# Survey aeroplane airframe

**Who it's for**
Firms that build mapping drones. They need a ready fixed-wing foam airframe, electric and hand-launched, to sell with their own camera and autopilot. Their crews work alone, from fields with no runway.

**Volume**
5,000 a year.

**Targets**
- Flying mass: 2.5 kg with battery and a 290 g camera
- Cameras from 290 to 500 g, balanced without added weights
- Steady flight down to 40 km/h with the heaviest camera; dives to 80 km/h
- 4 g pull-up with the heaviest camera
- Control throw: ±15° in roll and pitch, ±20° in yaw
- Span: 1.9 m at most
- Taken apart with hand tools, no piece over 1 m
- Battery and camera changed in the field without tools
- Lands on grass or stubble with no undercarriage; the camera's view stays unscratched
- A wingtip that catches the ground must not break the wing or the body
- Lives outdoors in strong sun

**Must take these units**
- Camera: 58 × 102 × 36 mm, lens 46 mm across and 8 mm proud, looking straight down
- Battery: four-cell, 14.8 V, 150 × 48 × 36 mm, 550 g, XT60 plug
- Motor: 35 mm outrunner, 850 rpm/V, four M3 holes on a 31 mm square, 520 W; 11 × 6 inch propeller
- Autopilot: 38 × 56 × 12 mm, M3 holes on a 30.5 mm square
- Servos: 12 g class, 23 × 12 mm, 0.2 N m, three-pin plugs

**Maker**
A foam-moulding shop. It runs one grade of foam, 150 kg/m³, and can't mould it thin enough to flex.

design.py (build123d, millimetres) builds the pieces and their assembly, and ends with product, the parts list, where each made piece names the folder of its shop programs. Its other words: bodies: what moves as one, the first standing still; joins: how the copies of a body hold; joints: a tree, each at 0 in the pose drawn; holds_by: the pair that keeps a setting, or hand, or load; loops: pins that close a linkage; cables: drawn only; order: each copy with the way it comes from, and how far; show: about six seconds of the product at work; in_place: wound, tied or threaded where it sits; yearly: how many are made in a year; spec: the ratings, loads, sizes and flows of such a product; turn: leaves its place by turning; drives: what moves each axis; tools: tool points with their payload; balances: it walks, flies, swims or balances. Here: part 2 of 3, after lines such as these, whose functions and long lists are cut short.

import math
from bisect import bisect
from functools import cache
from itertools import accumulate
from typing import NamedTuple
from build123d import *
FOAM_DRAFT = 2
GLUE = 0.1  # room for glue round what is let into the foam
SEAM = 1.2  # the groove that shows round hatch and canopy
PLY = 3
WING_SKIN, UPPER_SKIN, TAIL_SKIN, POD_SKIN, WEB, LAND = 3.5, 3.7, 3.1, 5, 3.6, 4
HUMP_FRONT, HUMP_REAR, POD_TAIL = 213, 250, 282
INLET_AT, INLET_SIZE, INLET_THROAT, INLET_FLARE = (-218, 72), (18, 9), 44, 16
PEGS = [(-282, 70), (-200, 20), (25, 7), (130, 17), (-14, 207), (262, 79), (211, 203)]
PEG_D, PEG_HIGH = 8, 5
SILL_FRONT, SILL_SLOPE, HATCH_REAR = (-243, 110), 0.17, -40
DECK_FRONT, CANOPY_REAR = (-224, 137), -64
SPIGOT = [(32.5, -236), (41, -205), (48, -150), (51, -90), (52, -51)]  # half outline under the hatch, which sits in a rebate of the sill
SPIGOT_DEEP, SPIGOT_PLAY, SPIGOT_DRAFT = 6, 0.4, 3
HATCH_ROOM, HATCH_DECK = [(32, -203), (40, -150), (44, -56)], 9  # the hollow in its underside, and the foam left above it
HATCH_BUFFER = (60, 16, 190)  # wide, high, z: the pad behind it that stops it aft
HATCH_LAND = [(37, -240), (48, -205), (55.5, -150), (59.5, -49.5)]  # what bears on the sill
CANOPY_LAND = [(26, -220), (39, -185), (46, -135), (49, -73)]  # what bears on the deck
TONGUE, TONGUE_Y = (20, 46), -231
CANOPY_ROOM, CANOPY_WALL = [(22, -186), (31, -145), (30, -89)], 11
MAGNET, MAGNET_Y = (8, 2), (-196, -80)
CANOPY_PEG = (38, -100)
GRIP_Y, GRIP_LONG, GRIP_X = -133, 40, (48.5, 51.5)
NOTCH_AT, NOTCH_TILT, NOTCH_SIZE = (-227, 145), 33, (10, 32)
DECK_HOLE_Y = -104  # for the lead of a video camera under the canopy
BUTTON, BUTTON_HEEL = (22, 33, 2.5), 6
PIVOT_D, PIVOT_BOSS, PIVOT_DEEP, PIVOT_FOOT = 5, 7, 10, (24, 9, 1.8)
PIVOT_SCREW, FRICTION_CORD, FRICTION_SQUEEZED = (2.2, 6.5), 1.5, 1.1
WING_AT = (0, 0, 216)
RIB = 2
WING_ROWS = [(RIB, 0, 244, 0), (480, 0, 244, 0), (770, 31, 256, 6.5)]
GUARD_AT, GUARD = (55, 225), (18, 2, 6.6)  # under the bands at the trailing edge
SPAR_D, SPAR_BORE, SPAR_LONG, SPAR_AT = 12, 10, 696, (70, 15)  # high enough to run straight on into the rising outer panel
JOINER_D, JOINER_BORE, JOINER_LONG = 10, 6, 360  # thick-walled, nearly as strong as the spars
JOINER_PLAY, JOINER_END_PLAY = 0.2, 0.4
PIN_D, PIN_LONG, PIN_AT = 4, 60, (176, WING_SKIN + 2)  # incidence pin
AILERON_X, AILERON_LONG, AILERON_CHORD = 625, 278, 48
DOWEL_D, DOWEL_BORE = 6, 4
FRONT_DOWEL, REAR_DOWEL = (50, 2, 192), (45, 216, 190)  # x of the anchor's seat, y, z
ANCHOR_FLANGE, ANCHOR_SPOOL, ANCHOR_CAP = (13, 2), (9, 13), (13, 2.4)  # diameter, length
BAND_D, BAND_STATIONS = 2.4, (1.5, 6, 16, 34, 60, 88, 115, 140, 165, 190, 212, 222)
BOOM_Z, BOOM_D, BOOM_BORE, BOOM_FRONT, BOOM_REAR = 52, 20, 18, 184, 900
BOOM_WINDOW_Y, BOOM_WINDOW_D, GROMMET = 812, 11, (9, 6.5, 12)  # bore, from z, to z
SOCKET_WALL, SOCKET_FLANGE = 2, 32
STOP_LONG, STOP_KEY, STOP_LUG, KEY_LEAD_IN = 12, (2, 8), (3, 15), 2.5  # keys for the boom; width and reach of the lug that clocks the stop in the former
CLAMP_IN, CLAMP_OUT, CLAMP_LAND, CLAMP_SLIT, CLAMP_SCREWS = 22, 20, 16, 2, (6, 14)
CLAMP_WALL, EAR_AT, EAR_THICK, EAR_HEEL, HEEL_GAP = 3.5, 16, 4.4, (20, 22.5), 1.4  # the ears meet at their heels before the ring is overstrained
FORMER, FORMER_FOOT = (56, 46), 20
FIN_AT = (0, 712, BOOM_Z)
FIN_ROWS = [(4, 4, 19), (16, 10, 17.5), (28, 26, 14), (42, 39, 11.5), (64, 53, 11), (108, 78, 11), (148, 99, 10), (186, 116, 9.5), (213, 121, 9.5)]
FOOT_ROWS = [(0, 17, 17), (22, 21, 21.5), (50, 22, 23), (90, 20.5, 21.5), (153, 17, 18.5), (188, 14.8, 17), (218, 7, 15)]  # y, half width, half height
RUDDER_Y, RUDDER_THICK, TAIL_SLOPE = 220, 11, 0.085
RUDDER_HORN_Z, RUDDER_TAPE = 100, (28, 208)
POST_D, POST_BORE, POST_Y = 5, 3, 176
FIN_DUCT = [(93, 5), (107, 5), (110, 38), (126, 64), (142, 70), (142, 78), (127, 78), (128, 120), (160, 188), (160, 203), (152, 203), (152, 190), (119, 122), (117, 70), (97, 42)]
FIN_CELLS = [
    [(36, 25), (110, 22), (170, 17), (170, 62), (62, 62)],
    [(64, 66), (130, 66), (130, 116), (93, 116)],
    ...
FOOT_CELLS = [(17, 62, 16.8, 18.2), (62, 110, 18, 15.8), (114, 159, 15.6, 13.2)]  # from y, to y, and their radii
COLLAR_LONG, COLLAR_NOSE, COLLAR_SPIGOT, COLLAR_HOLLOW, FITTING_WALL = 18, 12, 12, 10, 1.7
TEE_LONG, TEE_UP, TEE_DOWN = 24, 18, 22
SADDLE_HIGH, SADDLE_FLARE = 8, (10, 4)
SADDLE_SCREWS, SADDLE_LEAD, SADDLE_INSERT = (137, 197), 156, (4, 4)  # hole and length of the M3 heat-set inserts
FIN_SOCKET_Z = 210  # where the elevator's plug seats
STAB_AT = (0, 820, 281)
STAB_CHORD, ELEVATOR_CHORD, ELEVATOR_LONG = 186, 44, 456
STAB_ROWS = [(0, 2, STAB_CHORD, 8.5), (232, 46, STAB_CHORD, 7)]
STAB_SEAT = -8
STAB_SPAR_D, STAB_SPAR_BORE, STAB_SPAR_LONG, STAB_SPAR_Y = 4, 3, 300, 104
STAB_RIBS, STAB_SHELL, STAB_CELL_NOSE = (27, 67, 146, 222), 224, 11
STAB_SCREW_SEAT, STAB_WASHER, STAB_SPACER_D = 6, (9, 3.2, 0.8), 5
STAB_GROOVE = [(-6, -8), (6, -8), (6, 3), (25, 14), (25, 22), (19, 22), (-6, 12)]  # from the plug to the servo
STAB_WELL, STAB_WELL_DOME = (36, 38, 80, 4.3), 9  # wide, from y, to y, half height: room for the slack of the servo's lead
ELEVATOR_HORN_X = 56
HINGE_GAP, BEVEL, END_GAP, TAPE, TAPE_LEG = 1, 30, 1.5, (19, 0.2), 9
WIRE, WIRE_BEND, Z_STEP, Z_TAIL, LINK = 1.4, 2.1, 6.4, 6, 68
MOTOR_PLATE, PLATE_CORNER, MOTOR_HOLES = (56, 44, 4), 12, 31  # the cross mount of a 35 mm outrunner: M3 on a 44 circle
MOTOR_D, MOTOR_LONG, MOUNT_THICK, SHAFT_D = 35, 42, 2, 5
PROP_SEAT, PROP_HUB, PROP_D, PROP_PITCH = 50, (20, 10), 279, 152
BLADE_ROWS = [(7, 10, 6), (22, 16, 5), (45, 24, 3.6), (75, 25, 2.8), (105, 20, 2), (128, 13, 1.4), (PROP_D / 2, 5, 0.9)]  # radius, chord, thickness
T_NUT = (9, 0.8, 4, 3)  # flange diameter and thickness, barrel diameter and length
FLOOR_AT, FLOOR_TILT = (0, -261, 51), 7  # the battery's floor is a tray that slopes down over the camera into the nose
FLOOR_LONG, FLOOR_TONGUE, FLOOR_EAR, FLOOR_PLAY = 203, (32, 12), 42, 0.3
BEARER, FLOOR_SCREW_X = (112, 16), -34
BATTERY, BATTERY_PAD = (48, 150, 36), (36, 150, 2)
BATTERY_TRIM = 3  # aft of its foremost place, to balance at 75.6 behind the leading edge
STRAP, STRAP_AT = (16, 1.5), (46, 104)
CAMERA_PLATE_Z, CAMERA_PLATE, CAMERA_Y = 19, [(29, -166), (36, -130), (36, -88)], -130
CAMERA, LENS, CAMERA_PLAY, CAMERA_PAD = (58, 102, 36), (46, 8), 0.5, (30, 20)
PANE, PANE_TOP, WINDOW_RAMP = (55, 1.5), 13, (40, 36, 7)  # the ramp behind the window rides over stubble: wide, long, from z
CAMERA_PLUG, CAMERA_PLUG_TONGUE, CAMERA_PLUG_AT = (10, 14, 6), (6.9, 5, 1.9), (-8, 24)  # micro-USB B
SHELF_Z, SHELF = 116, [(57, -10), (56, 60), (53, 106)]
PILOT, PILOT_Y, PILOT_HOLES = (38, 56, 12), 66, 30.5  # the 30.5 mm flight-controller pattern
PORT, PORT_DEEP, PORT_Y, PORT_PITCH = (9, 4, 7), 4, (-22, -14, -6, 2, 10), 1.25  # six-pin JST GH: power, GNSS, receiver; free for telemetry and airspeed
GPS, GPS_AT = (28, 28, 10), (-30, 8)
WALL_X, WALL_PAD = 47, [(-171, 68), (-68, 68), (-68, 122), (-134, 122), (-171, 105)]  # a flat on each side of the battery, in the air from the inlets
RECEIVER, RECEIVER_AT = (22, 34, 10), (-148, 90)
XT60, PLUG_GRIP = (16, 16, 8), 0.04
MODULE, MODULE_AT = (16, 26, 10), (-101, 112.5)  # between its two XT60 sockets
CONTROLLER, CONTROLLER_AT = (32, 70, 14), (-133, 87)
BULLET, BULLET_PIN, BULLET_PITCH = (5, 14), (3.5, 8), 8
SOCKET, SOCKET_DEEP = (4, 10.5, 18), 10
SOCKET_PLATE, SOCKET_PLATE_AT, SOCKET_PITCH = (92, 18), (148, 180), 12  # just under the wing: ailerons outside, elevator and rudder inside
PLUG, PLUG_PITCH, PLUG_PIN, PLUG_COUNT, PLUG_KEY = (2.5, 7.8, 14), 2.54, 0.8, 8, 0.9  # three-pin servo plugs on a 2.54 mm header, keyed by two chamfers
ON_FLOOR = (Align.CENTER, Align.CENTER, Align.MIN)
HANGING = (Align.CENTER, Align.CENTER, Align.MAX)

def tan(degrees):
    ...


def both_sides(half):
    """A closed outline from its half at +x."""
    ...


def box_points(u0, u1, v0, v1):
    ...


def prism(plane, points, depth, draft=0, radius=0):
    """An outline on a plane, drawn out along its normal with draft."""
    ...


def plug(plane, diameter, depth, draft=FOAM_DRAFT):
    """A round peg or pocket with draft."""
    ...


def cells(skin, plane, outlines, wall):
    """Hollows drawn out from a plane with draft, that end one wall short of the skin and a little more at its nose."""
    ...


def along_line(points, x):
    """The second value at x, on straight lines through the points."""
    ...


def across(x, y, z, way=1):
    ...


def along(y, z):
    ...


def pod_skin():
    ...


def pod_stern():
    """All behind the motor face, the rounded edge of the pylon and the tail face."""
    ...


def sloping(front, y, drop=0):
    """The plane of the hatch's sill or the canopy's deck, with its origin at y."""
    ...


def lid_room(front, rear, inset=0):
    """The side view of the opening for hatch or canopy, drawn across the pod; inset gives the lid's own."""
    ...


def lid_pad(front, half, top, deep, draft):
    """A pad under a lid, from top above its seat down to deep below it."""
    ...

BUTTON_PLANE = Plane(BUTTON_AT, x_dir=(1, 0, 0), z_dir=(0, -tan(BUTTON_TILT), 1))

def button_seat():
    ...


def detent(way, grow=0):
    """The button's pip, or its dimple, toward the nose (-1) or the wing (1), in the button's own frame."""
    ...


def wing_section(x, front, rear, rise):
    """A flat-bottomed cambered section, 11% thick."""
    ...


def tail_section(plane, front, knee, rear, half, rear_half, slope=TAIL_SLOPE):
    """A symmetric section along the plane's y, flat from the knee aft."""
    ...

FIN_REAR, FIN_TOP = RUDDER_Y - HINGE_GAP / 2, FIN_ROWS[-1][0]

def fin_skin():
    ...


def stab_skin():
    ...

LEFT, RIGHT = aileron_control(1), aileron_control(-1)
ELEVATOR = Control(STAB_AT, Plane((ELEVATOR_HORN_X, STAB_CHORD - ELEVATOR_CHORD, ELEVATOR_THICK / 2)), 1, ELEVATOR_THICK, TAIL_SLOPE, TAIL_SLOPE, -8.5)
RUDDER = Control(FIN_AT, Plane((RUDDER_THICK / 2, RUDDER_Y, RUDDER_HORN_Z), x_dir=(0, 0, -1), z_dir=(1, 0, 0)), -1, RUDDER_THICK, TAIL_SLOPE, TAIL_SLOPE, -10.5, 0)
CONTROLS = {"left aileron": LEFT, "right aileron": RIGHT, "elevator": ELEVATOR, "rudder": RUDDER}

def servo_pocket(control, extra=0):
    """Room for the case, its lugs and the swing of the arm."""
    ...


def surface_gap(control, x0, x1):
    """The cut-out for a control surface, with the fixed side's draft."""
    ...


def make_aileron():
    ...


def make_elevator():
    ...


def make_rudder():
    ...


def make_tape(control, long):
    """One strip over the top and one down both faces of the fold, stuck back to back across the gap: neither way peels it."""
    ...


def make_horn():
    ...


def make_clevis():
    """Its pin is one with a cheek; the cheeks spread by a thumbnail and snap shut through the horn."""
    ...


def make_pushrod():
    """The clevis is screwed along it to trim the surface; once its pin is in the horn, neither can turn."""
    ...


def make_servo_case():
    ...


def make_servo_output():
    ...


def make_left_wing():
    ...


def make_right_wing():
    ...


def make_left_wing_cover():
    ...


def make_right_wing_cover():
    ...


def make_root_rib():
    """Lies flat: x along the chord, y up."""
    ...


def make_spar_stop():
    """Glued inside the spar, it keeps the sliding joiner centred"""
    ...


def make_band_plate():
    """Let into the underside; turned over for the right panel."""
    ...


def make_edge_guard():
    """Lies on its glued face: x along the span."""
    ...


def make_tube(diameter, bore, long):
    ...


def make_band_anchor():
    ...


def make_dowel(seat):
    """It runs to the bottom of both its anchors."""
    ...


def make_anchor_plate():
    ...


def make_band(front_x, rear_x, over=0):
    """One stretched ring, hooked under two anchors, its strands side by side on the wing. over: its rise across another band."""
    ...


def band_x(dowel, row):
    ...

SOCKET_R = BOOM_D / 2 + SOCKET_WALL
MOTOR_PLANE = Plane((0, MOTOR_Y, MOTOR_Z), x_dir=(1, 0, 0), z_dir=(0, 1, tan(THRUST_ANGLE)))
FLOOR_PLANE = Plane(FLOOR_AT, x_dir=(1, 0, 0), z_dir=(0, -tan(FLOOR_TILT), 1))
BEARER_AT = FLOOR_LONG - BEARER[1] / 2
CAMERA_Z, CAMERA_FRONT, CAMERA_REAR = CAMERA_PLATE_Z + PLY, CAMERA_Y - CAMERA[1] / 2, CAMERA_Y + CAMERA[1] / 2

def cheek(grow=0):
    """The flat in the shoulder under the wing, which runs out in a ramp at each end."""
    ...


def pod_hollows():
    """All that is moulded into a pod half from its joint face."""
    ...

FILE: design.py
def wing_saddle():
    root = Face(wing_section(-5, *WING_ROWS[0][1:]))
    lower = Solid.extrude(root, (80, 0, 0)).intersect(prism(Plane.YZ.offset(-5), box_points(-5, HUMP_FRONT, -1, 7), 80))[0]
    return Pos(WING_AT) * lower.fuse(prism(Plane.YZ.offset(-5), [(-1.5, 6), (HUMP_FRONT, 6), (HUMP_FRONT, 40), (-6, 40)], 80))


def anchor_recess(x, y, z):
    return plug(across(x, y, z), ANCHOR_FLANGE[0] + 1, 15, -20)


def air_inlet():
    """An oval throat with a flared mouth."""
    long, high = INLET_SIZE
    with BuildPart() as inlet:
        for out, grow in ((-16, -0.5), (0, 0), (16, 16 * tan(INLET_FLARE))):
            with BuildSketch(across(INLET_THROAT + out, *INLET_AT)):
                SlotOverall(long + 2 * grow, high + 2 * grow)
        loft(ruled=True)
    return inlet.part


@cache
def pod_half():
    with BuildPart() as part:
        add(pod_skin().split(Plane.YZ))
        add(pod_stern(), mode=Mode.SUBTRACT)
        add([wing_saddle(), lid_room(SILL_FRONT, HATCH_REAR), button_seat()], mode=Mode.SUBTRACT)
        add(plug(across(*REAR_DOWEL).offset(-24), ANCHOR_FLANGE[0] + 6, 24))
        add([anchor_recess(*REAR_DOWEL), cheek()], mode=Mode.SUBTRACT)
        for _, y, z in (FRONT_DOWEL, REAR_DOWEL):
            add(Solid.make_cylinder(DOWEL_D / 2 + GLUE, 70, across(-1, y, z)), mode=Mode.SUBTRACT)
        for hollow in pod_hollows():
            add(hollow, mode=Mode.SUBTRACT)
        add(air_inlet(), mode=Mode.SUBTRACT)
    return part.part


def pod_pegs(gap):
    return [plug(across(0, y, z, -1), PEG_D + gap, PEG_HIGH + gap, 8) for y, z in PEGS]


def make_left_pod_half():
    with BuildPart() as part:
        add(pod_half())
        add(pod_pegs(0))
    return part.part


def make_right_pod_half():
    with BuildPart() as part:
        add(pod_half().mirror(Plane.YZ))
        add(pod_pegs(2 * GLUE), mode=Mode.SUBTRACT)
    return part.part


def canopy_pegs(gap):
    x, y = CANOPY_PEG
    return [plug(Plane(sloping(DECK_FRONT, y).origin + (side * x, 0, 2), z_dir=(0, 0, -1)), PEG_D + 2 + gap, PEG_HIGH + 2 + gap, 8) for side in (1, -1)]


def magnet_pockets(way):
    d, high = MAGNET
    return [plug(Plane(sloping(DECK_FRONT, y).location * Rot(90 - 90 * way, 0, 0)).offset(-1), d + 1.2, high + 1, 10) for y in MAGNET_Y]


def deck_hole():
    return plug(Plane(sloping(DECK_FRONT, DECK_HOLE_Y).origin + (0, 0, 3), z_dir=(0, 0, -1)), 14, 40)


def canopy_room():
    outline = [(x, y * math.hypot(1, SILL_SLOPE)) for x, y in both_sides(CANOPY_ROOM)]
    return pod_skin().translate((0, 0, -CANOPY_WALL)).intersect(prism(sloping(DECK_FRONT, 0).offset(-1), outline, 45, 11, 10))[0]


def hatch_room():
    stretch = math.hypot(1, SILL_SLOPE)
    thick = (sloping(DECK_FRONT, 0).origin.Z - sloping(SILL_FRONT, 0).origin.Z + SPIGOT_DEEP) / stretch
    outline = [(x, y * stretch) for x, y in both_sides(HATCH_ROOM)]
    return prism(sloping(SILL_FRONT, 0, SPIGOT_DEEP).offset(-1), outline, thick + 1 - HATCH_DECK, 12, 8)


def hatch_buffer():
    wide, high, z = HATCH_BUFFER
    foot = sloping(SILL_FRONT, HATCH_REAR).origin.Z + 8
    face = Plane((0, HATCH_REAR + (z - foot) * tan(FOAM_DRAFT) - SPIGOT_PLAY, z), x_dir=(1, 0, 0), z_dir=(0, -1, tan(FOAM_DRAFT)))
    return prism(face, box_points(-wide / 2, wide / 2, -high / 2, high / 2), SEAM + 0.3, -70)


def make_hatch():
    with BuildPart() as part:
        add(pod_skin())
        add(lid_room(SILL_FRONT, HATCH_REAR, SEAM), mode=Mode.INTERSECT)
        add([lid_room(DECK_FRONT, CANOPY_REAR), button_seat()], mode=Mode.SUBTRACT)
        add(lid_pad(SILL_FRONT, HATCH_LAND, 2 * SEAM, 0, 10))
        add(lid_pad(SILL_FRONT, SPIGOT, 0, SPIGOT_DEEP, SPIGOT_DRAFT))
        add(hatch_buffer())
        add([hatch_room(), BUTTON_PLANE.location * detent(-1, GLUE)], mode=Mode.SUBTRACT)
        add(canopy_pegs(0.3) + magnet_pockets(-1), mode=Mode.SUBTRACT)
        add(deck_hole(), mode=Mode.SUBTRACT)
    return part.part


def make_canopy():
    with BuildPart() as part:
        add(pod_skin())
        add(lid_room(DECK_FRONT, CANOPY_REAR, SEAM), mode=Mode.INTERSECT)
        add(lid_pad(DECK_FRONT, CANOPY_LAND, 2 * SEAM, 0, 10))
        add(canopy_pegs(0))
        add(magnet_pockets(1), mode=Mode.SUBTRACT)
        add(canopy_room(), mode=Mode.SUBTRACT)
        # finger grips at the sides, and a thumb notch in front
        for side in (1, -1):
            outline = [(side * x, y) for x, y in zip((*GRIP_X, 70, 70), (-GRIP_LONG / 2, GRIP_LONG / 2, GRIP_LONG / 2, -GRIP_LONG / 2))]
            add(prism(sloping(DECK_FRONT, GRIP_Y).offset(3.5), outline, 14, -4), mode=Mode.SUBTRACT)
        notch = Plane((0, *NOTCH_AT), x_dir=(1, 0, 0), z_dir=(0, -tan(NOTCH_TILT), 1))
        add(prism(notch, box_points(-NOTCH_SIZE[0] / 2, NOTCH_SIZE[0] / 2, -NOTCH_SIZE[1] / 2, NOTCH_SIZE[1] / 2), 6, -36, 4), mode=Mode.SUBTRACT)
    return part.part


def make_button():
    wide, long, thick = BUTTON
    with BuildPart() as part:
        with BuildSketch():
            with Locations((0, BUTTON_HEEL - long / 2)):
                RectangleRounded(wide, long, 7)
        extrude(amount=thick)
        chamfer(part.edges().group_by(Axis.Z)[-1], 0.6)
        Cylinder(PIVOT_D / 2 + 0.15, 3 * thick, mode=Mode.SUBTRACT)
        add(detent(-1))
    return part.part


PIVOT_HIGH = BUTTON[2] + FRICTION_SQUEEZED


def make_button_base():
    """The button turns on its spigot, whose height sets the squeeze of the friction ring."""
    wide, long, thick = PIVOT_FOOT
    with BuildPart() as part:
        with Locations((0, (long - PIVOT_BOSS) / 2, -PIVOT_DEEP)):
            Box(wide, long, thick, align=ON_FLOOR)
        Cone(PIVOT_BOSS / 2 - 0.05, PIVOT_BOSS / 2 - 0.15, PIVOT_DEEP, align=HANGING)
        Cone(PIVOT_D / 2, PIVOT_D / 2 - 0.03, PIVOT_HIGH, align=ON_FLOOR)
        with Locations((0, 0, PIVOT_HIGH)):
            Hole(0.39 * PIVOT_SCREW[0], PIVOT_SCREW[1] + 0.2)
        add(plug(Plane.XY.offset(-PIVOT_DEEP), PIVOT_BOSS - 2 * thick, PIVOT_DEEP / 2, 1), mode=Mode.SUBTRACT)
    return part.part


def make_friction_ring():
    with BuildPart() as part:
        Torus((PIVOT_D + FRICTION_CORD) / 2, FRICTION_CORD / 2)
    return part.part


# ---------------------------------------------------------------- plywood, all


def make_battery_floor():
    """It lifts out with the battery strapped on, and lays the camera open. A tongue in the nose and one thumb screw hold it."""
    half, (tongue, reach) = BATTERY[0] / 2, FLOOR_TONGUE
    nose = [(tongue / 2 - 3, -reach), (tongue / 2, 5 - reach), (tongue / 2, -1), (half, 3)]
    ear = [(-FLOOR_EAR, FLOOR_LONG), (-FLOOR_EAR, FLOOR_LONG - BEARER[1]), (-half, FLOOR_LONG - 2 * BEARER[1])]
    with BuildPart() as part:
        with BuildSketch():
            Polygon(*nose, (half, FLOOR_LONG), *ear, *((-x, y) for x, y in reversed(nose)), align=None)
            with Locations((FLOOR_SCREW_X, BEARER_AT)):
                Circle(1.7, mode=Mode.SUBTRACT)
            # a finger hole to draw it out by
            with Locations((0, FLOOR_LONG - 2 * BEARER[1] + 4)):
                Circle(10, mode=Mode.SUBTRACT)
        extrude(amount=PLY)
    return part.part


def make_floor_bearer():
    with BuildPart() as part:
        with BuildSketch():
            Rectangle(*BEARER)
            with Locations((FLOOR_SCREW_X, 0)):
                Circle(T_NUT[2] / 2, mode=Mode.SUBTRACT)
        extrude(amount=PLY)
    return part.part


def make_camera_plate():
    """The camera drops on to it from above, and the hole round its lens holds it over the window."""
    with BuildPart() as part:
        with BuildSketch():
            Polygon(*both_sides([(x, y - CAMERA_Y) for x, y in CAMERA_PLATE]), align=None)
            Circle(LENS[0] / 2 + CAMERA_PLAY, mode=Mode.SUBTRACT)
        extrude(amount=PLY)
    return part.part


def make_socket_plate():
    with BuildPart() as part:
        with BuildSketch():
            Rectangle(*SOCKET_PLATE)
            with GridLocations(SOCKET_PITCH, 1, 4, 1):
                Rectangle(SOCKET[0] + 2 * GLUE, SOCKET[1] + 2 * GLUE, mode=Mode.SUBTRACT)
        extrude(amount=PLY)
    return part.part


def make_shelf():
    with BuildPart() as part:
        with BuildSketch():
            Polygon(*both_sides(SHELF), align=None)
            with Locations((0, PILOT_Y)):
                with GridLocations(PILOT_HOLES, PILOT_HOLES, 2, 2):
                    Circle(T_NUT[2] / 2, mode=Mode.SUBTRACT)
                with GridLocations(70, 1, 2, 1):
                    RectangleRounded(24, 64, 6, mode=Mode.SUBTRACT)
                SlotOverall(60, 16, rotation=90, mode=Mode.SUBTRACT)
            with Locations((18, 12)):
                RectangleRounded(58, 26, 6, mode=Mode.SUBTRACT)
        extrude(amount=PLY)
    return part.part


def make_boom_former():
    wide, high = FORMER
    with BuildPart() as part:
        with BuildSketch():
            with Locations((0, FORMER_FOOT - high / 2)):
                RectangleRounded(wide, high, 3)
            Circle(SOCKET_R + GLUE, mode=Mode.SUBTRACT)
            Rectangle(STOP_LUG[0] + GLUE, STOP_LUG[1] + 0.5, align=(Align.CENTER, Align.MAX), mode=Mode.SUBTRACT)
        extrude(amount=PLY)
    return part.part


MOTOR_LEAD_Z = -15


def make_motor_plate():
    wide, high, thick = MOTOR_PLATE
    with BuildPart() as part:
        with BuildSketch():
            RectangleRounded(wide, high, PLATE_CORNER)
            Circle(5, mode=Mode.SUBTRACT)
            with GridLocations(MOTOR_HOLES, MOTOR_HOLES, 2, 2):
                Circle(T_NUT[2] / 2, mode=Mode.SUBTRACT)
            with Locations((0, -MOTOR_LEAD_Z)):
                SlotOverall(16, 6, mode=Mode.SUBTRACT)
        extrude(amount=thick)
    return part.part


def make_hatch_tongue():
    with BuildPart() as part:
        with BuildSketch():
            RectangleRounded(*TONGUE, 5)
        extrude(amount=PLY)
    return part.part


# ---------------------------------------------------------------- boom and tail


def make_boom_stop():
    """The cup in the former that takes the boom's front end and keys it; z points aft."""
    bore, w = BOOM_D / 2 + 0.1, SOCKET_WALL
    with BuildPart() as part:
        with BuildSketch(Plane.XZ):
            Polygon((BOOM_BORE / 2 - 1, -w), (SOCKET_FLANGE / 2, -w), (SOCKET_FLANGE / 2, 0), (SOCKET_R, 0), (SOCKET_R - 0.15, STOP_LONG), (bore + 0.6, STOP_LONG), (bore + 0.1, STOP_LONG - 0.5), (bore, 0), (BOOM_BORE / 2 - 1, 0), align=None)
        revolve(axis=Axis.Z)
        half, long = STOP_KEY[0] / 2, STOP_KEY[1]
        with BuildSketch(Plane.XZ.offset(BOOM_D / 2), Plane.XZ.offset(-BOOM_D / 2)):
            Polygon(*both_sides([(half, 0), (half - 0.06, long - KEY_LEAD_IN), (half / 2, long)]), align=None)
        extrude(amount=1.2, both=True)
        with BuildSketch():
            with Locations((0, -STOP_LUG[1])):
                Rectangle(STOP_LUG[0], STOP_LUG[1] - SOCKET_R + 0.5, align=(Align.CENTER, Align.MIN))
        extrude(amount=PLY - 0.2, taper=0.6)
    return part.part


def make_boom_clamp():
    """The quick-release collar for the 20 mm boom; z points aft from the pod's tail face, y down."""
    bore, w = BOOM_D / 2, SOCKET_WALL
    with BuildPart() as part:
        with BuildSketch(Plane.XZ):
            Polygon((0, -CLAMP_IN), (SOCKET_FLANGE / 2, -CLAMP_IN + 0.5), (SOCKET_FLANGE / 2, w - CLAMP_IN - 0.15), (SOCKET_R + 0.2, w - CLAMP_IN), (SOCKET_R + 0.2, 0), (bore + CLAMP_WALL, 0.2), (bore + CLAMP_WALL, CLAMP_OUT - 0.4), (0, CLAMP_OUT), align=None)
        revolve(axis=Axis.Z)
        for way in (1, -1):
            add(prism(Plane.YZ, box_points(bore - 2, EAR_HEEL[1], 1, CLAMP_OUT - 1), way * (CLAMP_SLIT / 2 + EAR_THICK), 1, 2.5))
        with BuildSketch(Plane.XZ):
            Polygon((0, -CLAMP_IN), (bore + 0.75, -CLAMP_IN), (bore + 0.5, CLAMP_OUT - CLAMP_LAND - 1), (bore, CLAMP_OUT - CLAMP_LAND), (bore, CLAMP_OUT - 0.8), (bore + 0.8, CLAMP_OUT), (0, CLAMP_OUT), align=None)
        revolve(axis=Axis.Z, mode=Mode.SUBTRACT)
        add(clamp_slit(), mode=Mode.SUBTRACT)
        with Locations(*((0, EAR_AT, z) for z in CLAMP_SCREWS)):
            Cylinder(1.7, 12, rotation=(0, 90, 0), mode=Mode.SUBTRACT)
    return part.part


def clamp_slit():
    outline = both_sides([(CLAMP_SLIT / 2, 6), (CLAMP_SLIT / 2, EAR_HEEL[0] - 1), (HEEL_GAP / 2, EAR_HEEL[0]), (HEEL_GAP / 2, 26)])
    return prism(Plane.XY.offset(CLAMP_OUT), outline, -(CLAMP_OUT + 1), 0.55)


def make_boom():
    """Along y from its front end, with flared notches for the socket's keys."""
    with BuildPart() as part:
        with BuildSketch(Plane.XZ):
            Circle(BOOM_D / 2)
            Circle(BOOM_BORE / 2, mode=Mode.SUBTRACT)
        extrude(amount=BOOM_FRONT - BOOM_REAR)
        half = STOP_KEY[0] / 2 + 0.1
        with BuildSketch():
            Polygon(*both_sides([(half + KEY_LEAD_IN, -0.5), (half, KEY_LEAD_IN), (half, STOP_KEY[1] + 0.5)]), align=None)
        extrude(amount=BOOM_D, both=True, mode=Mode.SUBTRACT)
        with Locations((0, FIN_AT[1] + POST_Y - BOOM_FRONT, 0)):
            Cylinder(POST_D / 2 + 0.1, 2 * BOOM_D, mode=Mode.SUBTRACT)
        with Locations((0, BOOM_WINDOW_Y - BOOM_FRONT, 0)):
            Cylinder(BOOM_WINDOW_D / 2, BOOM_D, align=ON_FLOOR, mode=Mode.SUBTRACT)
    return part.part


SLEEVE_BORE = BOOM_D / 2 + 0.1
SLEEVE_R = SLEEVE_BORE + FITTING_WALL
POST_R = POST_D / 2 + 0.2 + FITTING_WALL
POST_FOOT = FITTING_WALL - TEE_DOWN
POST_LONG = FIN_TOP + SADDLE_HIGH - 1 - POST_FOOT


def make_fin_collar():
    """Its axis is z, pointing forward from the face that meets the foam. The bore has draft both ways from there."""
    rim, w, lean = FOOT_ROWS[0][1], FITTING_WALL, tan(0.6)
    with BuildPart() as part:
        with BuildSketch(Plane.XZ):
            with BuildLine():
                ThreePointArc((rim, 1), ((rim + COLLAR_NOSE) / 2 + 0.6, COLLAR_LONG / 2), (COLLAR_NOSE, COLLAR_LONG))
                Polyline(
                    (COLLAR_NOSE, COLLAR_LONG), (SLEEVE_BORE + 0.7, COLLAR_LONG), (SLEEVE_BORE + COLLAR_LONG * lean, COLLAR_LONG - 0.5), (SLEEVE_BORE, 0),
                    (SLEEVE_BORE + COLLAR_SPIGOT * lean, -COLLAR_SPIGOT), (SLEEVE_R - 0.3, -COLLAR_SPIGOT), (SLEEVE_R - 0.1, 0),
                    (SLEEVE_R + 0.1, COLLAR_HOLLOW), (SLEEVE_R + 1.3, COLLAR_HOLLOW), (rim - w, 0), (rim, 0), (rim, 1),
                )
            make_face()
        revolve(axis=Axis.Z)
    return part.part


def post_hole():
    """Narrowest where the post stands."""
    return plug(Plane.XY.offset(POST_FOOT), POST_D + 0.2, TEE_UP - POST_FOOT, -0.55)


def make_post_tee():
    """Slides on the boom's end; the fin post passes through both and stands in the stub below."""
    with BuildPart() as part:
        Cylinder(SLEEVE_R, TEE_LONG, rotation=(90, 0, 0))
        with Locations((0, 0, -TEE_DOWN)):
            Cylinder(POST_R, TEE_UP + TEE_DOWN, align=ON_FLOOR)
        fillet(part.edges().sort_by(Axis.Z)[0], 1.5)
        for way in (1, -1):
            add(plug(Plane((0, 0, 0), z_dir=(0, way, 0)), 2 * SLEEVE_BORE, TEE_LONG / 2, -0.6), mode=Mode.SUBTRACT)
        add(post_hole(), mode=Mode.SUBTRACT)
    return part.part


@cache
def fin_hollows():
    """All that is moulded into a fin half from its joint face."""
    upright = lambda y, z: Plane((0, y, z))
    return [
        Solid.make_cylinder(BOOM_D / 2 + GLUE, BOOM_REAR - FIN_AT[1] + 2, along(-1, 0)),
        Solid.make_cylinder(SLEEVE_R + GLUE, COLLAR_SPIGOT + 1 + GLUE, along(-1, 0)),
        Solid.make_cylinder(SLEEVE_R + GLUE, TEE_LONG + 4, along(POST_Y - TEE_LONG / 2 - 2, 0)),
        Solid.make_cylinder(POST_R + GLUE, TEE_UP + TEE_DOWN + GLUE, upright(POST_Y, -TEE_DOWN)),
        Solid.make_cylinder(POST_D / 2 + GLUE, FIN_TOP + 1, upright(POST_Y, 0)),
        prism(upright(SADDLE_LEAD, FIN_SOCKET_Z + SOCKET_DEEP - SOCKET[2]), box_points(-SOCKET[0] / 2 - GLUE, SOCKET[0] / 2 + GLUE, -SOCKET[1] / 2 - GLUE, SOCKET[1] / 2 + GLUE), SOCKET[2]),
        prism(Plane.YZ.offset(-3), FIN_DUCT, 6),
        *(Solid.make_cone(r0, r1, y1 - y0, along(y0, 0)) for y0, y1, r0, r1 in FOOT_CELLS),
        *(cell.fuse(cell.mirror(Plane.YZ)) for cell in cells(fin_skin(), Plane.YZ, FIN_CELLS, TAIL_SKIN)),
    ]


@cache
def fin_core():
    with BuildPart() as part:
        add(fin_skin())
        add(fin_hollows(), mode=Mode.SUBTRACT)
        add(servo_pocket(RUDDER), mode=Mode.SUBTRACT)
    return part.part


def make_left_fin_half():
    with BuildPart() as part:
        add(fin_core())
        split(bisect_by=Plane.YZ, keep=Keep.TOP)
    return part.part


def make_right_fin_half():
    with BuildPart() as part:
        add(fin_core())
        split(bisect_by=Plane.YZ, keep=Keep.BOTTOM)
    return part.part


def saddle_rim(z, inset=0):
    (_, front, half), (lead, side), share = FIN_ROWS[-1], SADDLE_FLARE, z / SADDLE_HIGH
    return tail_section(Plane.XY.offset(z), front - lead * share + inset, RUDDER_Y - 14, FIN_REAR - 2 + share - inset, half + side * share - inset, RUDDER_THICK / 2 + side * share - inset)


def saddle_room():
    return Solid.make_loft([saddle_rim(FITTING_WALL, 2.2), saddle_rim(SADDLE_HIGH + 1, 2.2)], ruled=True)


def saddle_pins():
    """The holes for the post and the elevator's socket, moulded from below."""
    with BuildPart() as pins:
        with BuildSketch():
            with Locations((0, SADDLE_LEAD)):
                RectangleRounded(SOCKET[0] + 1, SOCKET[1] + 1, 1)
        extrude(amount=SADDLE_HIGH)
        add(plug(Plane((0, POST_Y, 0)), POST_D + 0.25, SADDLE_HIGH, 0.6))
    return pins.part


def insert_holes():
    return [plug(Plane((0, y, SADDLE_HIGH), z_dir=(0, 0, -1)), SADDLE_INSERT[0], SADDLE_HIGH, 0.6) for y in SADDLE_SCREWS]


def make_tail_saddle():
    """An open boat on the fin's top, with two bosses for inserts and the socket of the post."""
    with BuildPart() as part:
        add(Solid.make_loft([saddle_rim(0), saddle_rim(SADDLE_HIGH)], ruled=True))
        add(saddle_room(), mode=Mode.SUBTRACT)
        with Locations(*((0, y) for y in (*SADDLE_SCREWS, POST_Y))):
            Cone(4.6, 4.3, SADDLE_HIGH, align=ON_FLOOR)
        add([saddle_pins(), *insert_holes()], mode=Mode.SUBTRACT)
    return part.part


STAB_SCREWS = [y + FIN_AT[1] - STAB_AT[1] for y in SADDLE_SCREWS]
STAB_LEAD_Y = SADDLE_LEAD + FIN_AT[1] - STAB_AT[1]


@cache
def stab_cells():
    """Two rows, before and behind the spar; the screws and the servo keep solid foam round them."""
    front, rear = STAB_SPAR_Y - STAB_SPAR_D / 2 - WEB, STAB_SPAR_Y + STAB_SPAR_D / 2 + WEB
    hinge = STAB_CHORD - ELEVATOR_CHORD - LAND - HINGE_GAP
    middle = STAB_RIBS[0] - WEB / 2
    outlines = [box_points(-middle, middle, rear, hinge)]
    for side in (1, -1):
        for left, right in zip(STAB_RIBS, STAB_RIBS[1:]):
            x0, x1 = left + WEB / 2, right - WEB / 2
            end = STAB_LEAD_Y + 4 if left < side * ELEVATOR_HORN_X < right else front
            outlines.append([*((side * x, along_line(STAB_ROWS, x) + STAB_CELL_NOSE) for x in (x0, x1)), (side * x1, end), (side * x0, end)])
            outlines.append(box_points(side * x0, side * x1, rear, hinge))
    above, below = (cells(stab_skin(), Plane.XY, outlines, wall) for wall in (WING_SKIN, TAIL_SKIN))
    hollows = [upper.fuse(lower.mirror(Plane.XY)) for upper, lower in zip(above, below)]
    wide, start, end, high = STAB_WELL
    upper, lower = (prism(Plane.XY, box_points(-wide / 2, wide / 2, start, end), way * high, FOAM_DRAFT, 3) for way in (1, -1))
    dome = prism(Plane.XY, box_points(-7, 7, start + 4, end - 12), STAB_WELL_DOME, 10, 3)
    return [*hollows, upper.fuse(lower, dome), Solid.make_cylinder(STAB_SPAR_D / 2 + GLUE, STAB_SPAR_LONG + 2, across(-STAB_SPAR_LONG / 2 - 1, STAB_SPAR_Y, 0))]


def stab_openings():
    """All that opens to the underside."""
    return [
        surface_gap(ELEVATOR, -ELEVATOR_LONG / 2 - ELEVATOR_HORN_X, ELEVATOR_LONG / 2 - ELEVATOR_HORN_X),
        servo_pocket(ELEVATOR),
        prism(Plane((0, 0, 2), x_dir=(1, 0, 0), z_dir=(0, 0, -1)), [(x, -STAB_LEAD_Y - y) for x, y in STAB_GROOVE], 14, -FOAM_DRAFT),
        *(plug(Plane((0, y, STAB_SEAT - 1)), STAB_SPACER_D + 1, STAB_SCREW_SEAT - STAB_SEAT + 1, 1.5) for y in STAB_SCREWS),
    ]


def stab_shell_room(gap):
    """The cover reaches from the chord plane down; the nose and the tips stay with the upper shell."""
    front = [(x, gap - along_line(STAB_ROWS, x) - STAB_CELL_NOSE + LAND) for x in (STAB_RIBS[0], STAB_SHELL + gap)]
    return prism(Plane(Rot(180, 0, 0)), both_sides([*front, (STAB_SHELL + gap, -STAB_CHORD - 40)]), 50, -FOAM_DRAFT)


@cache
def stab_core():
    with BuildPart() as part:
        add(stab_skin())
        add(prism(Plane.XY.offset(STAB_SEAT), box_points(-24, 24, -10, 130), -10), mode=Mode.SUBTRACT)
        add([plug(Plane((0, y, STAB_SCREW_SEAT)), STAB_WASHER[0] + 0.6, 12, -FOAM_DRAFT) for y in STAB_SCREWS], mode=Mode.SUBTRACT)
        for hollow in stab_openings() + stab_cells():
            add(hollow, mode=Mode.SUBTRACT)
    return part.part


def make_stabiliser():
    with BuildPart() as part:
        add(stab_core())
        add(stab_shell_room(GLUE), mode=Mode.SUBTRACT)
    return part.part


def make_stabiliser_cover():
    with BuildPart() as part:
        add(stab_core())
        add(stab_shell_room(0), mode=Mode.INTERSECT)
    return part.part


# ---------------------------------------------------------------- bought units, all


def make_motor_stator():
    """Cross mount, base, bearing tube and the twelve-slot stack."""
    with BuildPart() as part:
        with BuildSketch():
            for turn in (45, -45):
                SlotCenterToCenter(MOTOR_HOLES * math.sqrt(2), 8, rotation=turn)
            Circle(11)
            with GridLocations(MOTOR_HOLES, MOTOR_HOLES, 2, 2):
                Circle(1.6, mode=Mode.SUBTRACT)
        extrude(amount=MOUNT_THICK)
        with Locations((0, 0, MOUNT_THICK)):
            Cone(11, MOTOR_D / 2, 6, align=ON_FLOOR)
            Cylinder(6, MOTOR_LONG - 6.2, align=ON_FLOOR)
        with BuildSketch(Plane.XY.offset(13)):
            Circle(14)
            with PolarLocations(12.5, 12):
                Rectangle(6, 1.6, mode=Mode.SUBTRACT)
        extrude(amount=20)
        Cylinder(SHAFT_D / 2 + 0.03, MOTOR_LONG, align=ON_FLOOR, mode=Mode.SUBTRACT)
        Cylinder(4.5, 3, align=ON_FLOOR, mode=Mode.SUBTRACT)
    return part.part


def make_motor_rotor():
    """Bell, shaft with its circlip, and the bolt-on M6 propeller adapter."""
    r = MOTOR_D / 2
    with BuildPart() as part:
        with BuildSketch(Plane.XZ):
            Polygon((0, 1), (4, 1), (4, 2.9), (SHAFT_D / 2, 2.9), (SHAFT_D / 2, MOTOR_LONG - 4.1), (r - 3, MOTOR_LONG - 4.1), (r - 3, 9), (r, 9), (r, MOTOR_LONG - 3), (r - 5, MOTOR_LONG), (10, MOTOR_LONG), (10, MOTOR_LONG + 3), (8, MOTOR_LONG + 4), (8, PROP_SEAT), (3, PROP_SEAT), (3, PROP_SEAT + 21), (0, PROP_SEAT + 21), align=None)
        revolve(axis=Axis.Z)
        with Locations((0, 0, MOTOR_LONG - 2)), PolarLocations(12.3, 6):
            Cylinder(2, 5, mode=Mode.SUBTRACT)
    return part.part


def make_propeller():
    hub_d, hub_long = PROP_HUB
    with BuildPart() as part:
        Cylinder(hub_d / 2, hub_long, align=ON_FLOOR)
        sections = []
        for radius, chord, thick in BLADE_ROWS:
            twist = min(math.degrees(math.atan(PROP_PITCH / (2 * math.pi * radius))), 18 + radius)
            sections.append(Pos(radius, 0, hub_long / 2) * Rot(-twist, 0, 0) * Wire([Edge.make_ellipse(chord / 2, thick / 2, Plane.YZ)]))
        with PolarLocations(0, 2):
            add(Solid.make_loft(sections))
        Cylinder(3.03, hub_long, align=ON_FLOOR, mode=Mode.SUBTRACT)
    return part.part


def make_block(size, radius=2):
    with BuildPart() as part:
        Box(*size, align=ON_FLOOR)
        fillet(part.edges().filter_by(Axis.Y), radius)
    return part.part


def make_strap():
    """Cinched round the battery and its floor while both are out of the aeroplane."""
    (wide, thick), across_load, high = STRAP, BATTERY[0], PLY + BATTERY_PAD[2] + BATTERY[2]
    with BuildPart() as part:
        with BuildSketch(Plane.XZ):
            with Locations((0, high / 2)):
                RectangleRounded(across_load + 2 * thick, high + 2 * thick, 1 + thick)
                RectangleRounded(across_load, high, 0.5, mode=Mode.SUBTRACT)
        extrude(amount=wide / 2, both=True)
        # its buckle
        with Locations((across_load / 4, 0, high + thick)):
            Box(8, wide + 4, 2, align=ON_FLOOR)
    return part.part


CAMERA_PAD_AT = FLOOR_PLANE.to_local_coords(Vector(0, CAMERA_Y, CAMERA_Z + CAMERA[2]))


def make_camera_pad():
    """Stuck under the battery's floor, and drawn as it is squeezed on to the camera's back."""
    (wide, long), gap = CAMERA_PAD, -CAMERA_PAD_AT.Z
    with BuildPart() as part:
        with BuildSketch(Plane.YZ):
            Polygon((long / 2, 0), (-long / 2, 0), *((y, -gap - y * tan(FLOOR_TILT)) for y in (-long / 2, long / 2)), align=None)
        extrude(amount=wide / 2, both=True)
    return part.part


def make_thumb_screw():
    with BuildPart() as part:
        Cylinder(3, 5, align=ON_FLOOR)
        with Locations((0, 0, 5)):
            Cylinder(6, 2.5, align=ON_FLOOR)
        Cylinder(1.5, 8, align=HANGING)
    return part.part

def make_controller():
    with BuildPart() as part:
        add(make_block(CONTROLLER, 3))
        with Locations(along(CONTROLLER[1] / 2, CONTROLLER[2] / 2)), GridLocations(BULLET_PITCH, 1, 3, 1):
            Cylinder(BULLET_PIN[0] / 2, BULLET_PIN[1] + 0.5, align=HANGING, mode=Mode.SUBTRACT)
    return part.part


def make_pin(shank, head):
    """A shank below z = 0 and a head or sleeve above it, each as diameter and length."""
    with BuildPart() as part:
        Cylinder(head[0] / 2, head[1], align=ON_FLOOR)
        fillet(part.edges().sort_by(Axis.Z)[-1], 0.8)
        Cylinder(shank[0] / 2, shank[1], align=HANGING)
    return part.part


def make_camera():
    with BuildPart() as part:
        Box(*CAMERA, align=ON_FLOOR)
        fillet(part.edges().filter_by(Axis.Y), 2)
        Cylinder(LENS[0] / 2, LENS[1], align=HANGING)
        with Locations((0, 0, -LENS[1])):
            Cone(14, 11, 2, align=ON_FLOOR, mode=Mode.SUBTRACT)
        with Locations((CAMERA_PLUG_AT[0], -CAMERA[1] / 2, CAMERA_PLUG_AT[1])):
            Box(*CAMERA_PLUG_TONGUE, align=(Align.CENTER, Align.MIN, Align.CENTER), mode=Mode.SUBTRACT)
    return part.part


def make_camera_plug():
    wide, long, high = CAMERA_PLUG_TONGUE
    with BuildPart() as part:
        Box(*CAMERA_PLUG, align=(Align.CENTER, Align.MAX, Align.CENTER))
        Box(wide + PLUG_GRIP, long, high + PLUG_GRIP, align=(Align.CENTER, Align.MIN, Align.CENTER))
    return part.part


def keyed(wide, long, key):
    """The outline of a plug or its shroud, which fits one way round only."""
    return [(-wide / 2, -long / 2), (wide / 2 - key, -long / 2), (wide / 2, key - long / 2), (wide / 2, long / 2 - key), (wide / 2 - key, long / 2), (-wide / 2, long / 2)]


def make_port_plug():
    with BuildPart() as part:
        with BuildSketch():
            Polygon(*keyed(PORT[0] + PLUG_GRIP, PORT[1] + PLUG_GRIP, PLUG_KEY), align=None)
        extrude(amount=PORT[2])
    return part.part


HEADER_Y, HEADER_Z = 22.5, 6


def make_autopilot():
    wide, long, high = PILOT
    with BuildPart() as part:
        with BuildSketch():
            RectangleRounded(wide, long, 3)
        extrude(amount=high)
        with BuildSketch(Plane.XY.offset(high)):
            with Locations((0, HEADER_Y)), GridLocations(PLUG_PITCH, 1, PLUG_COUNT, 1):
                Polygon(*keyed(PLUG_PITCH + 0.1, PLUG[1] + 0.2, PLUG_KEY), align=None)
        extrude(amount=HEADER_Z - high, mode=Mode.SUBTRACT)
        with Locations((0, HEADER_Y, HEADER_Z)), GridLocations(PLUG_PITCH, PLUG_PITCH, PLUG_COUNT, 3):
            Cylinder(PLUG_PIN / 2, high - HEADER_Z, align=ON_FLOOR)
        with BuildSketch(Plane.XY.offset(high)):
            with Locations(*((0, y) for y in PORT_Y)):
                Polygon(*keyed(*PORT[:2], PLUG_KEY), align=None)
        extrude(amount=-PORT_DEEP, mode=Mode.SUBTRACT)
        with GridLocations(PILOT_HOLES, PILOT_HOLES, 2, 2):
            Cylinder(1.6, high, align=ON_FLOOR, mode=Mode.SUBTRACT)
    return part.part


def make_lead_plug():
    with BuildPart() as part:
        with BuildSketch():
            Polygon(*keyed(*PLUG[:2], PLUG_KEY), align=None)
        extrude(amount=PLUG[2])
        with GridLocations(1, PLUG_PITCH, 1, 3):
            Cylinder(PLUG_PIN / 2, 7, align=ON_FLOOR, mode=Mode.SUBTRACT)
    return part.part


def make_lead_socket():
    """The shrouded pins of an extension lead; the plug seats on z = 0."""
    with BuildPart() as part:
        with Locations((0, 0, SOCKET_DEEP)):
            Box(*SOCKET, align=HANGING)
        with BuildSketch():
            Polygon(*keyed(PLUG[0] + 0.2, PLUG[1] + 0.2, PLUG_KEY), align=None)
        extrude(amount=SOCKET_DEEP, mode=Mode.SUBTRACT)
        with GridLocations(1, PLUG_PITCH, 1, 3):
            Cylinder(PLUG_PIN / 2, 6, align=ON_FLOOR)
    return part.part


def make_xt60(plug_side):
    """The keyed battery connector; its halves meet at y = 0."""
    wide, long, high = XT60
    grip = PLUG_GRIP if plug_side else 0
    with BuildPart() as part:
        with BuildSketch(Plane.XZ):
            Polygon((-wide / 2, 0), (wide / 2 - 2, 0), (wide / 2, 2), (wide / 2, high - 2), (wide / 2 - 2, high), (-wide / 2, high), align=None)
        extrude(amount=long / 2 if plug_side else -long)
        with BuildSketch(Plane.XZ):
            with Locations((0, high / 2)):
                SlotOverall(wide - 3 + grip, high - 2.5 + grip)
        extrude(amount=-7, mode=Mode.ADD if plug_side else Mode.SUBTRACT)
    return part.part


XT60_MEET = MODULE[1] / 2 + XT60[1]


def make_power_module():
    """The shunt and the regulator, on a board between two XT60 sockets: the battery's aft, the controller's forward."""
    with BuildPart() as part:
        add(make_block(MODULE, 1))
        with Locations(*(Rot(0, 0, turn) * Pos(0, -XT60_MEET, 0) for turn in (0, 180))):
            add(make_xt60(False))
    return part.part


def make_t_nut():
    flange, thick, barrel, long = T_NUT
    with BuildPart() as part:
        Cylinder(flange / 2, thick, align=HANGING)
        Cylinder(barrel / 2, long, align=ON_FLOOR)
        Cylinder(1.5, 10, mode=Mode.SUBTRACT)
    return part.part


def make_insert():
    diameter, long = SADDLE_INSERT
    with BuildPart() as part:
        Cylinder(diameter / 2, long, align=HANGING)
        Hole(1.5)
    return part.part


def make_screw(d, long, head, high):
    with BuildPart() as part:
        Cylinder(head / 2, high, align=ON_FLOOR)
        fillet(part.edges().sort_by(Axis.Z)[-1], high / 3)
        Cylinder(d / 2, long, align=HANGING)
        with BuildSketch(Plane.XY.offset(high)):
            Rectangle(head / 2, head / 8)
            Rectangle(head / 8, head / 2)
        extrude(amount=-high / 2, mode=Mode.SUBTRACT)
    return part.part


def make_lock_nut(d, flats, hexagon, high):
    with BuildPart() as part:
        with BuildSketch():
            RegularPolygon(flats / 2, 6, major_radius=False)
        extrude(amount=hexagon)
        Cylinder(0.47 * flats, high, align=ON_FLOOR)
        Cylinder(d / 2, high, align=ON_FLOOR, mode=Mode.SUBTRACT)
    return part.part


def make_ring(diameter, bore, high):
    with BuildPart() as part:
        Cylinder(diameter / 2, high, align=ON_FLOOR)
        if bore:
            Cylinder(bore / 2, high, align=ON_FLOOR, mode=Mode.SUBTRACT)
    return part.part


# ---------------------------------------------------------------- assembly

MOTOR, FLOOR = MOTOR_PLANE.location, FLOOR_PLANE.location
SHELF_TOP = SHELF_Z + PLY
PLUG_X = [(k - (PLUG_COUNT - 1) / 2) * PLUG_PITCH for k in range(PLUG_COUNT)]
ALONG_X, ON_LEFT_WALL = Rot(0, 90, 0), Rot(0, -90, 0)
PACK = FLOOR * Pos(0, BATTERY_TRIM + BATTERY[1] / 2, PLY + BATTERY_PAD[2])
ESC, POWER = (Pos(WALL_X, *at) * ON_LEFT_WALL for at in (CONTROLLER_AT, MODULE_AT))
RADIO = Pos(-WALL_X, *RECEIVER_AT) * ALONG_X
CONTROLLER_PLUG, BATTERY_PLUG = (POWER * Rot(0, 0, turn) * Pos(0, -XT60_MEET, 0) for turn in (0, 180))
BULLETS = [ESC * Pos(k * BULLET_PITCH, 0, 0) * along(CONTROLLER[1] / 2, CONTROLLER[2] / 2).location for k in (-1, 0, 1)]
HEADER = [Pos(x, PILOT_Y + HEADER_Y, SHELF_TOP + HEADER_Z) for x in PLUG_X[:-1]]  # the last place is free
PORTS = [Pos(0, PILOT_Y + y, SHELF_TOP + PILOT[2] - PORT_DEEP) for y in PORT_Y[:3]]
BAY_SOCKETS = [Pos((k - 1.5) * SOCKET_PITCH, SOCKET_PLATE_AT[0], SOCKET_PLATE_AT[1] + PLY) for k in range(4)]
FIN_SOCKET = Pos(FIN_AT) * Pos(0, SADDLE_LEAD, FIN_SOCKET_Z)
SHUTTER = Pos(CAMERA_PLUG_AT[0], CAMERA_FRONT, CAMERA_Z + CAMERA_PLUG_AT[1])

if __name__ == "__main__":
    wing, fin, stab, boom = Pos(WING_AT), Pos(FIN_AT), Pos(STAB_AT), Pos(0, BOOM_FRONT, BOOM_Z)
    controls, button = list(CONTROLS.values()), BUTTON_PLANE.location
    clamp, ear = along(POD_TAIL, BOOM_Z).location, CLAMP_SLIT / 2 + EAR_THICK
    motor_holes = GridLocations(MOTOR_HOLES, MOTOR_HOLES, 2, 2).locations
    pilot_holes = [Pos(0, PILOT_Y) * hole for hole in GridLocations(PILOT_HOLES, PILOT_HOLES, 2, 2).locations]
    aileron, aileron_tape, horn, clevis, pushrod = make_aileron(), make_tape(LEFT, AILERON_LONG), make_horn(), make_clevis(), make_pushrod()
    servo_case, servo_output, band_plate, anchor_plate = make_servo_case(), make_servo_output(), make_band_plate(), make_anchor_plate()
    rib, spar, anchor = make_root_rib(), make_tube(SPAR_D, SPAR_BORE, SPAR_LONG), make_band_anchor()
    straight_band, guard, strap = make_band(band_x(FRONT_DOWEL, 1), band_x(REAR_DOWEL, 1)), make_edge_guard(), make_strap()
    t_nut, nut, magnet, lead_plug = make_t_nut(), make_lock_nut(3, 5.5, 2.4, 4), make_ring(MAGNET[0], 0, MAGNET[1]), make_lead_plug()
    motor_screw, long_screw, stab_screw = (make_screw(3, long, 5.6, 2.4) for long in (8, 16, 20))
    washer, insert, xt60_plug, port_plug = make_ring(7, 3.2, 0.5), make_insert(), make_xt60(True), make_port_plug()
    stab_washer, stab_spacer, spar_stop = make_ring(*STAB_WASHER), make_ring(STAB_SPACER_D, 3.2, STAB_SCREW_SEAT - STAB_SEAT), make_spar_stop()
    lead_socket, bullet = make_lead_socket(), make_pin((BULLET_PIN[0] + 0.03, BULLET_PIN[1]), BULLET)
    assembly = Compound(children=[
        Location() * make_left_pod_half(),  # Left pod half-1
        Location() * make_right_pod_half(),  # Right pod half-1
        FLOOR * make_battery_floor(),  # Battery floor-1
        FLOOR * Pos(0, BEARER_AT, -PLY) * make_floor_bearer(),  # Floor bearer-1
        FLOOR * Pos(FLOOR_SCREW_X, BEARER_AT, PLY) * make_thumb_screw(),  # Thumb screw-1
        Pos(0, CAMERA_Y, CAMERA_PLATE_Z) * make_camera_plate(),  # Camera plate-1
        Pos(0, 0, SHELF_Z) * make_shelf(),  # Shelf-1
        Pos(0, *SOCKET_PLATE_AT) * make_socket_plate(),  # Socket plate-1
        along(BOOM_FRONT, BOOM_Z).location * make_boom_former(),  # Boom former-1
        MOTOR * Pos(0, 0, -MOTOR_PLATE[2]) * make_motor_plate(),  # Motor plate-1
        *[MOTOR * hole * Pos(0, 0, -MOTOR_PLATE[2]) * t_nut for hole in motor_holes],  # Blind nut
        *[hole * Pos(0, 0, SHELF_Z) * t_nut for hole in pilot_holes],  # Blind nut
        FLOOR * Pos(FLOOR_SCREW_X, BEARER_AT, -PLY) * t_nut,  # Blind nut-9
        Location() * make_hatch(),  # Hatch-1
        sloping(SILL_FRONT, TONGUE_Y, SPIGOT_DEEP).offset(-PLY).location * make_hatch_tongue(),  # Hatch tongue-1
        Location() * make_canopy(),  # Canopy-1
        *[sloping(DECK_FRONT, y).offset(z).location * magnet for z in (-MAGNET[1], 0) for y in MAGNET_Y],  # Magnet
        button * make_button_base(),  # Button base-1
        button * make_button(),  # Turn button-1
        button * Pos(0, 0, BUTTON[2] + FRICTION_SQUEEZED / 2) * make_friction_ring(),  # Friction ring-1
        button * Pos(0, 0, PIVOT_HIGH) * washer,  # Button washer-1
        button * Pos(0, 0, PIVOT_HIGH + 0.5) * make_screw(*PIVOT_SCREW, 4.2, 1.8),  # Button screw-1
        Pos(0, *FRONT_DOWEL[1:]) * ALONG_X * make_dowel(FRONT_DOWEL),  # Front dowel-1
        Pos(0, *REAR_DOWEL[1:]) * ALONG_X * make_dowel(REAR_DOWEL),  # Rear dowel-1
        *[across(side * FRONT_DOWEL[0], *FRONT_DOWEL[1:], -side).location * anchor_plate for side in (1, -1)],  # Anchor plate
        *[across(side * x, y, z, side).location * anchor for x, y, z in (FRONT_DOWEL, REAR_DOWEL) for side in (1, -1)],  # Band anchor
        wing * make_left_wing(),  # Left wing-1
        wing * make_right_wing(),  # Right wing-1
        wing * make_left_wing_cover(),  # Left wing cover-1
        wing * make_right_wing_cover(),  # Right wing cover-1
        *[wing * Plane.YZ.offset(x).location * rib for x in (0, -RIB)],  # Root rib
        *[wing * Pos(side * (RIB + SPAR_LONG / 2), *SPAR_AT) * ALONG_X * spar for side in (1, -1)],  # Spar
        *[wing * Pos(side * GUARD_AT[0], 0, 0) * along(GUARD_AT[1], GUARD[2] / 2).location * guard for side in (1, -1)],  # Edge guard
        *[wing * place * band_plate for place in (Location(), Pos(0, 0, PLY) * Rot(0, 180, 0))],  # Band plate
        *[wing * across(side * (JOINER_LONG / 2 + JOINER_END_PLAY), *SPAR_AT, side).location * spar_stop for side in (1, -1)],  # Spar stop
        wing * Pos(0, *SPAR_AT) * ALONG_X * make_tube(JOINER_D - JOINER_PLAY, JOINER_BORE, JOINER_LONG),  # Joiner-1
        wing * Pos(0, *PIN_AT) * ALONG_X * make_tube(PIN_D, 0, PIN_LONG),  # Incidence pin-1
        Location() * straight_band,  # Left band-1
        Location() * straight_band.mirror(Plane.YZ),  # Right band-1
        Location() * make_band(band_x(FRONT_DOWEL, 0), -band_x(REAR_DOWEL, 0)),  # Lower crossed band-1
        Location() * make_band(-band_x(FRONT_DOWEL, 0), band_x(REAR_DOWEL, 0), BAND_D),  # Upper crossed band-1
        along(BOOM_FRONT, BOOM_Z).location * make_boom_stop(),  # Boom stop-1
        clamp * make_boom_clamp(),  # Boom clamp-1
        *[clamp * Pos(x, EAR_AT, z) * ALONG_X * washer for x in (ear, -ear - 0.5) for z in CLAMP_SCREWS],  # Clamp washer
        *[clamp * Pos(ear + 0.5, EAR_AT, z) * ALONG_X * long_screw for z in CLAMP_SCREWS],  # Clamp screw
        *[clamp * Pos(-ear - 0.5, EAR_AT, z) * Rot(0, -90, 30) * nut for z in CLAMP_SCREWS],  # Nut
        boom * make_boom(),  # Boom-1
        Pos(0, BOOM_WINDOW_Y, BOOM_Z + GROMMET[1]) * make_ring(BOOM_WINDOW_D - GLUE, GROMMET[0], GROMMET[2] - GROMMET[1]),  # Boom grommet-1
        fin * Rot(90, 0, 0) * make_fin_collar(),  # Fin collar-1
        fin * Pos(0, POST_Y, 0) * make_post_tee(),  # Post tee-1
        fin * Pos(0, POST_Y, POST_FOOT + POST_LONG / 2) * make_tube(POST_D, POST_BORE, POST_LONG),  # Fin post-1
        fin * make_left_fin_half(),  # Left fin half-1
        fin * make_right_fin_half(),  # Right fin half-1
        fin * Pos(0, 0, FIN_TOP) * make_tail_saddle(),  # Tail saddle-1
        *[fin * Pos(0, y, FIN_TOP + SADDLE_HIGH) * insert for y in SADDLE_SCREWS],  # Saddle insert
        stab * make_stabiliser(),  # Stabiliser-1
        stab * make_stabiliser_cover(),  # Stabiliser cover-1
        *[stab * Pos(0, y, STAB_SEAT) * stab_spacer for y in STAB_SCREWS],  # Stabiliser spacer
        stab * Pos(0, STAB_SPAR_Y, 0) * ALONG_X * make_tube(STAB_SPAR_D, STAB_SPAR_BORE, STAB_SPAR_LONG),  # Stabiliser spar-1
        *[stab * Pos(0, y, STAB_SCREW_SEAT) * stab_washer for y in STAB_SCREWS],  # Stabiliser washer
        *[stab * Pos(0, y, STAB_SCREW_SEAT + STAB_WASHER[2] + 0.5) * stab_screw for y in STAB_SCREWS],  # Stabiliser screw
        *[c.place * aileron for c in (LEFT, RIGHT)],  # Aileron
        ELEVATOR.place * make_elevator(),  # Elevator-1
        RUDDER.place * make_rudder(),  # Rudder-1
        *[c.place * aileron_tape for c in (LEFT, RIGHT)],  # Aileron tape
        ELEVATOR.place * Pos(-ELEVATOR_HORN_X, 0, 0) * make_tape(ELEVATOR, ELEVATOR_LONG),  # Elevator tape-1
        RUDDER.place * Pos(RUDDER_HORN_Z - sum(RUDDER_TAPE) / 2, 0, 0) * make_tape(RUDDER, RUDDER_TAPE[1] - RUDDER_TAPE[0]),  # Rudder tape-1
        *[c.place * c.servo * servo_case for c in controls],  # Servo case
        *[c.place * c.arm * servo_output for c in controls],  # Servo arm
        *[c.place * c.rod * pushrod for c in controls],  # Pushrod
        *[c.place * c.rod * Pos(0, LINK, 0) * clevis for c in controls],  # Clevis
        *[c.place * c.horn * horn for c in controls],  # Horn
        MOTOR * make_motor_stator(),  # Motor stator-1
        MOTOR * make_motor_rotor(),  # Motor rotor-1
        *[MOTOR * hole * Pos(0, 0, MOUNT_THICK) * washer for hole in motor_holes],  # Lock washer
        *[MOTOR * hole * Pos(0, 0, MOUNT_THICK + 0.5) * motor_screw for hole in motor_holes],  # Motor screw
        MOTOR * Pos(0, 0, PROP_SEAT) * make_propeller(),  # Propeller-1
        MOTOR * Pos(0, 0, PROP_SEAT + PROP_HUB[1]) * make_ring(12, 6.4, 1.6),  # Propeller washer-1
        MOTOR * Pos(0, 0, PROP_SEAT + PROP_HUB[1] + 1.6) * make_lock_nut(6, 10, 5.2, 7),  # Propeller nut-1
        PACK * make_block(BATTERY),  # Battery-1
        FLOOR * Pos(0, BATTERY_TRIM + BATTERY_PAD[1] / 2, PLY) * make_block(BATTERY_PAD, 0.5),  # Battery pad-1
        *[FLOOR * Pos(0, y, 0) * strap for y in STRAP_AT],  # Battery strap
        POWER * make_power_module(),  # Power module-1
        BATTERY_PLUG * xt60_plug,  # Battery plug-1
        CONTROLLER_PLUG * xt60_plug,  # Controller plug-1
        ESC * make_controller(),  # Speed controller-1
        *[place * bullet for place in BULLETS],  # Motor plug
        Pos(0, PILOT_Y, SHELF_TOP) * make_autopilot(),  # Autopilot-1
        *[hole * Pos(0, 0, SHELF_TOP + PILOT[2]) * washer for hole in pilot_holes],  # Lock washer
        *[hole * Pos(0, 0, SHELF_TOP + PILOT[2] + 0.5) * long_screw for hole in pilot_holes],  # Autopilot screw
        *[stab * Pos(0, y, STAB_SCREW_SEAT + STAB_WASHER[2]) * washer for y in STAB_SCREWS],  # Lock washer
        *[place * lead_plug for place in (*HEADER, *BAY_SOCKETS, FIN_SOCKET)],  # Lead plug
        *[place * lead_socket for place in (*BAY_SOCKETS, FIN_SOCKET)],  # Lead socket
        *[place * port_plug for place in PORTS],  # Port plug
        RADIO * make_block(RECEIVER, 1),  # Receiver-1
        Pos(*GPS_AT, SHELF_TOP) * make_block(GPS, 3),  # Satellite receiver-1
        Pos(0, CAMERA_Y, CAMERA_Z) * make_camera(),  # Camera-1
        SHUTTER * make_camera_plug(),  # Camera plug-1
        FLOOR * Pos(0, CAMERA_PAD_AT.Y, 0) * make_camera_pad(),  # Camera pad-1
        Pos(0, CAMERA_Y, PANE_TOP - PANE[1]) * make_ring(PANE[0], 0, PANE[1]),  # Camera pane-1
    ])


def spot(place, x=0, y=0, z=0):
    return [round(v, 3) for v in (place * Pos(x, y, z)).position]


def heading(place, x=0, y=0, z=0):
    return [round(v, 6) for v in (place * Pos(x, y, z)).position - place.position]


def copies(name, *numbers):
    return [f"{name}-{n}" for n in numbers]


def moulded(folder, material, finish):
    return {"folder": folder, "material": material, "finish": finish}


def foam(folder):
    return moulded(folder, "foam", "#e4e4ea plastic")


def fitting(folder):
    return moulded(folder, "ASA", "#f0561c plastic")
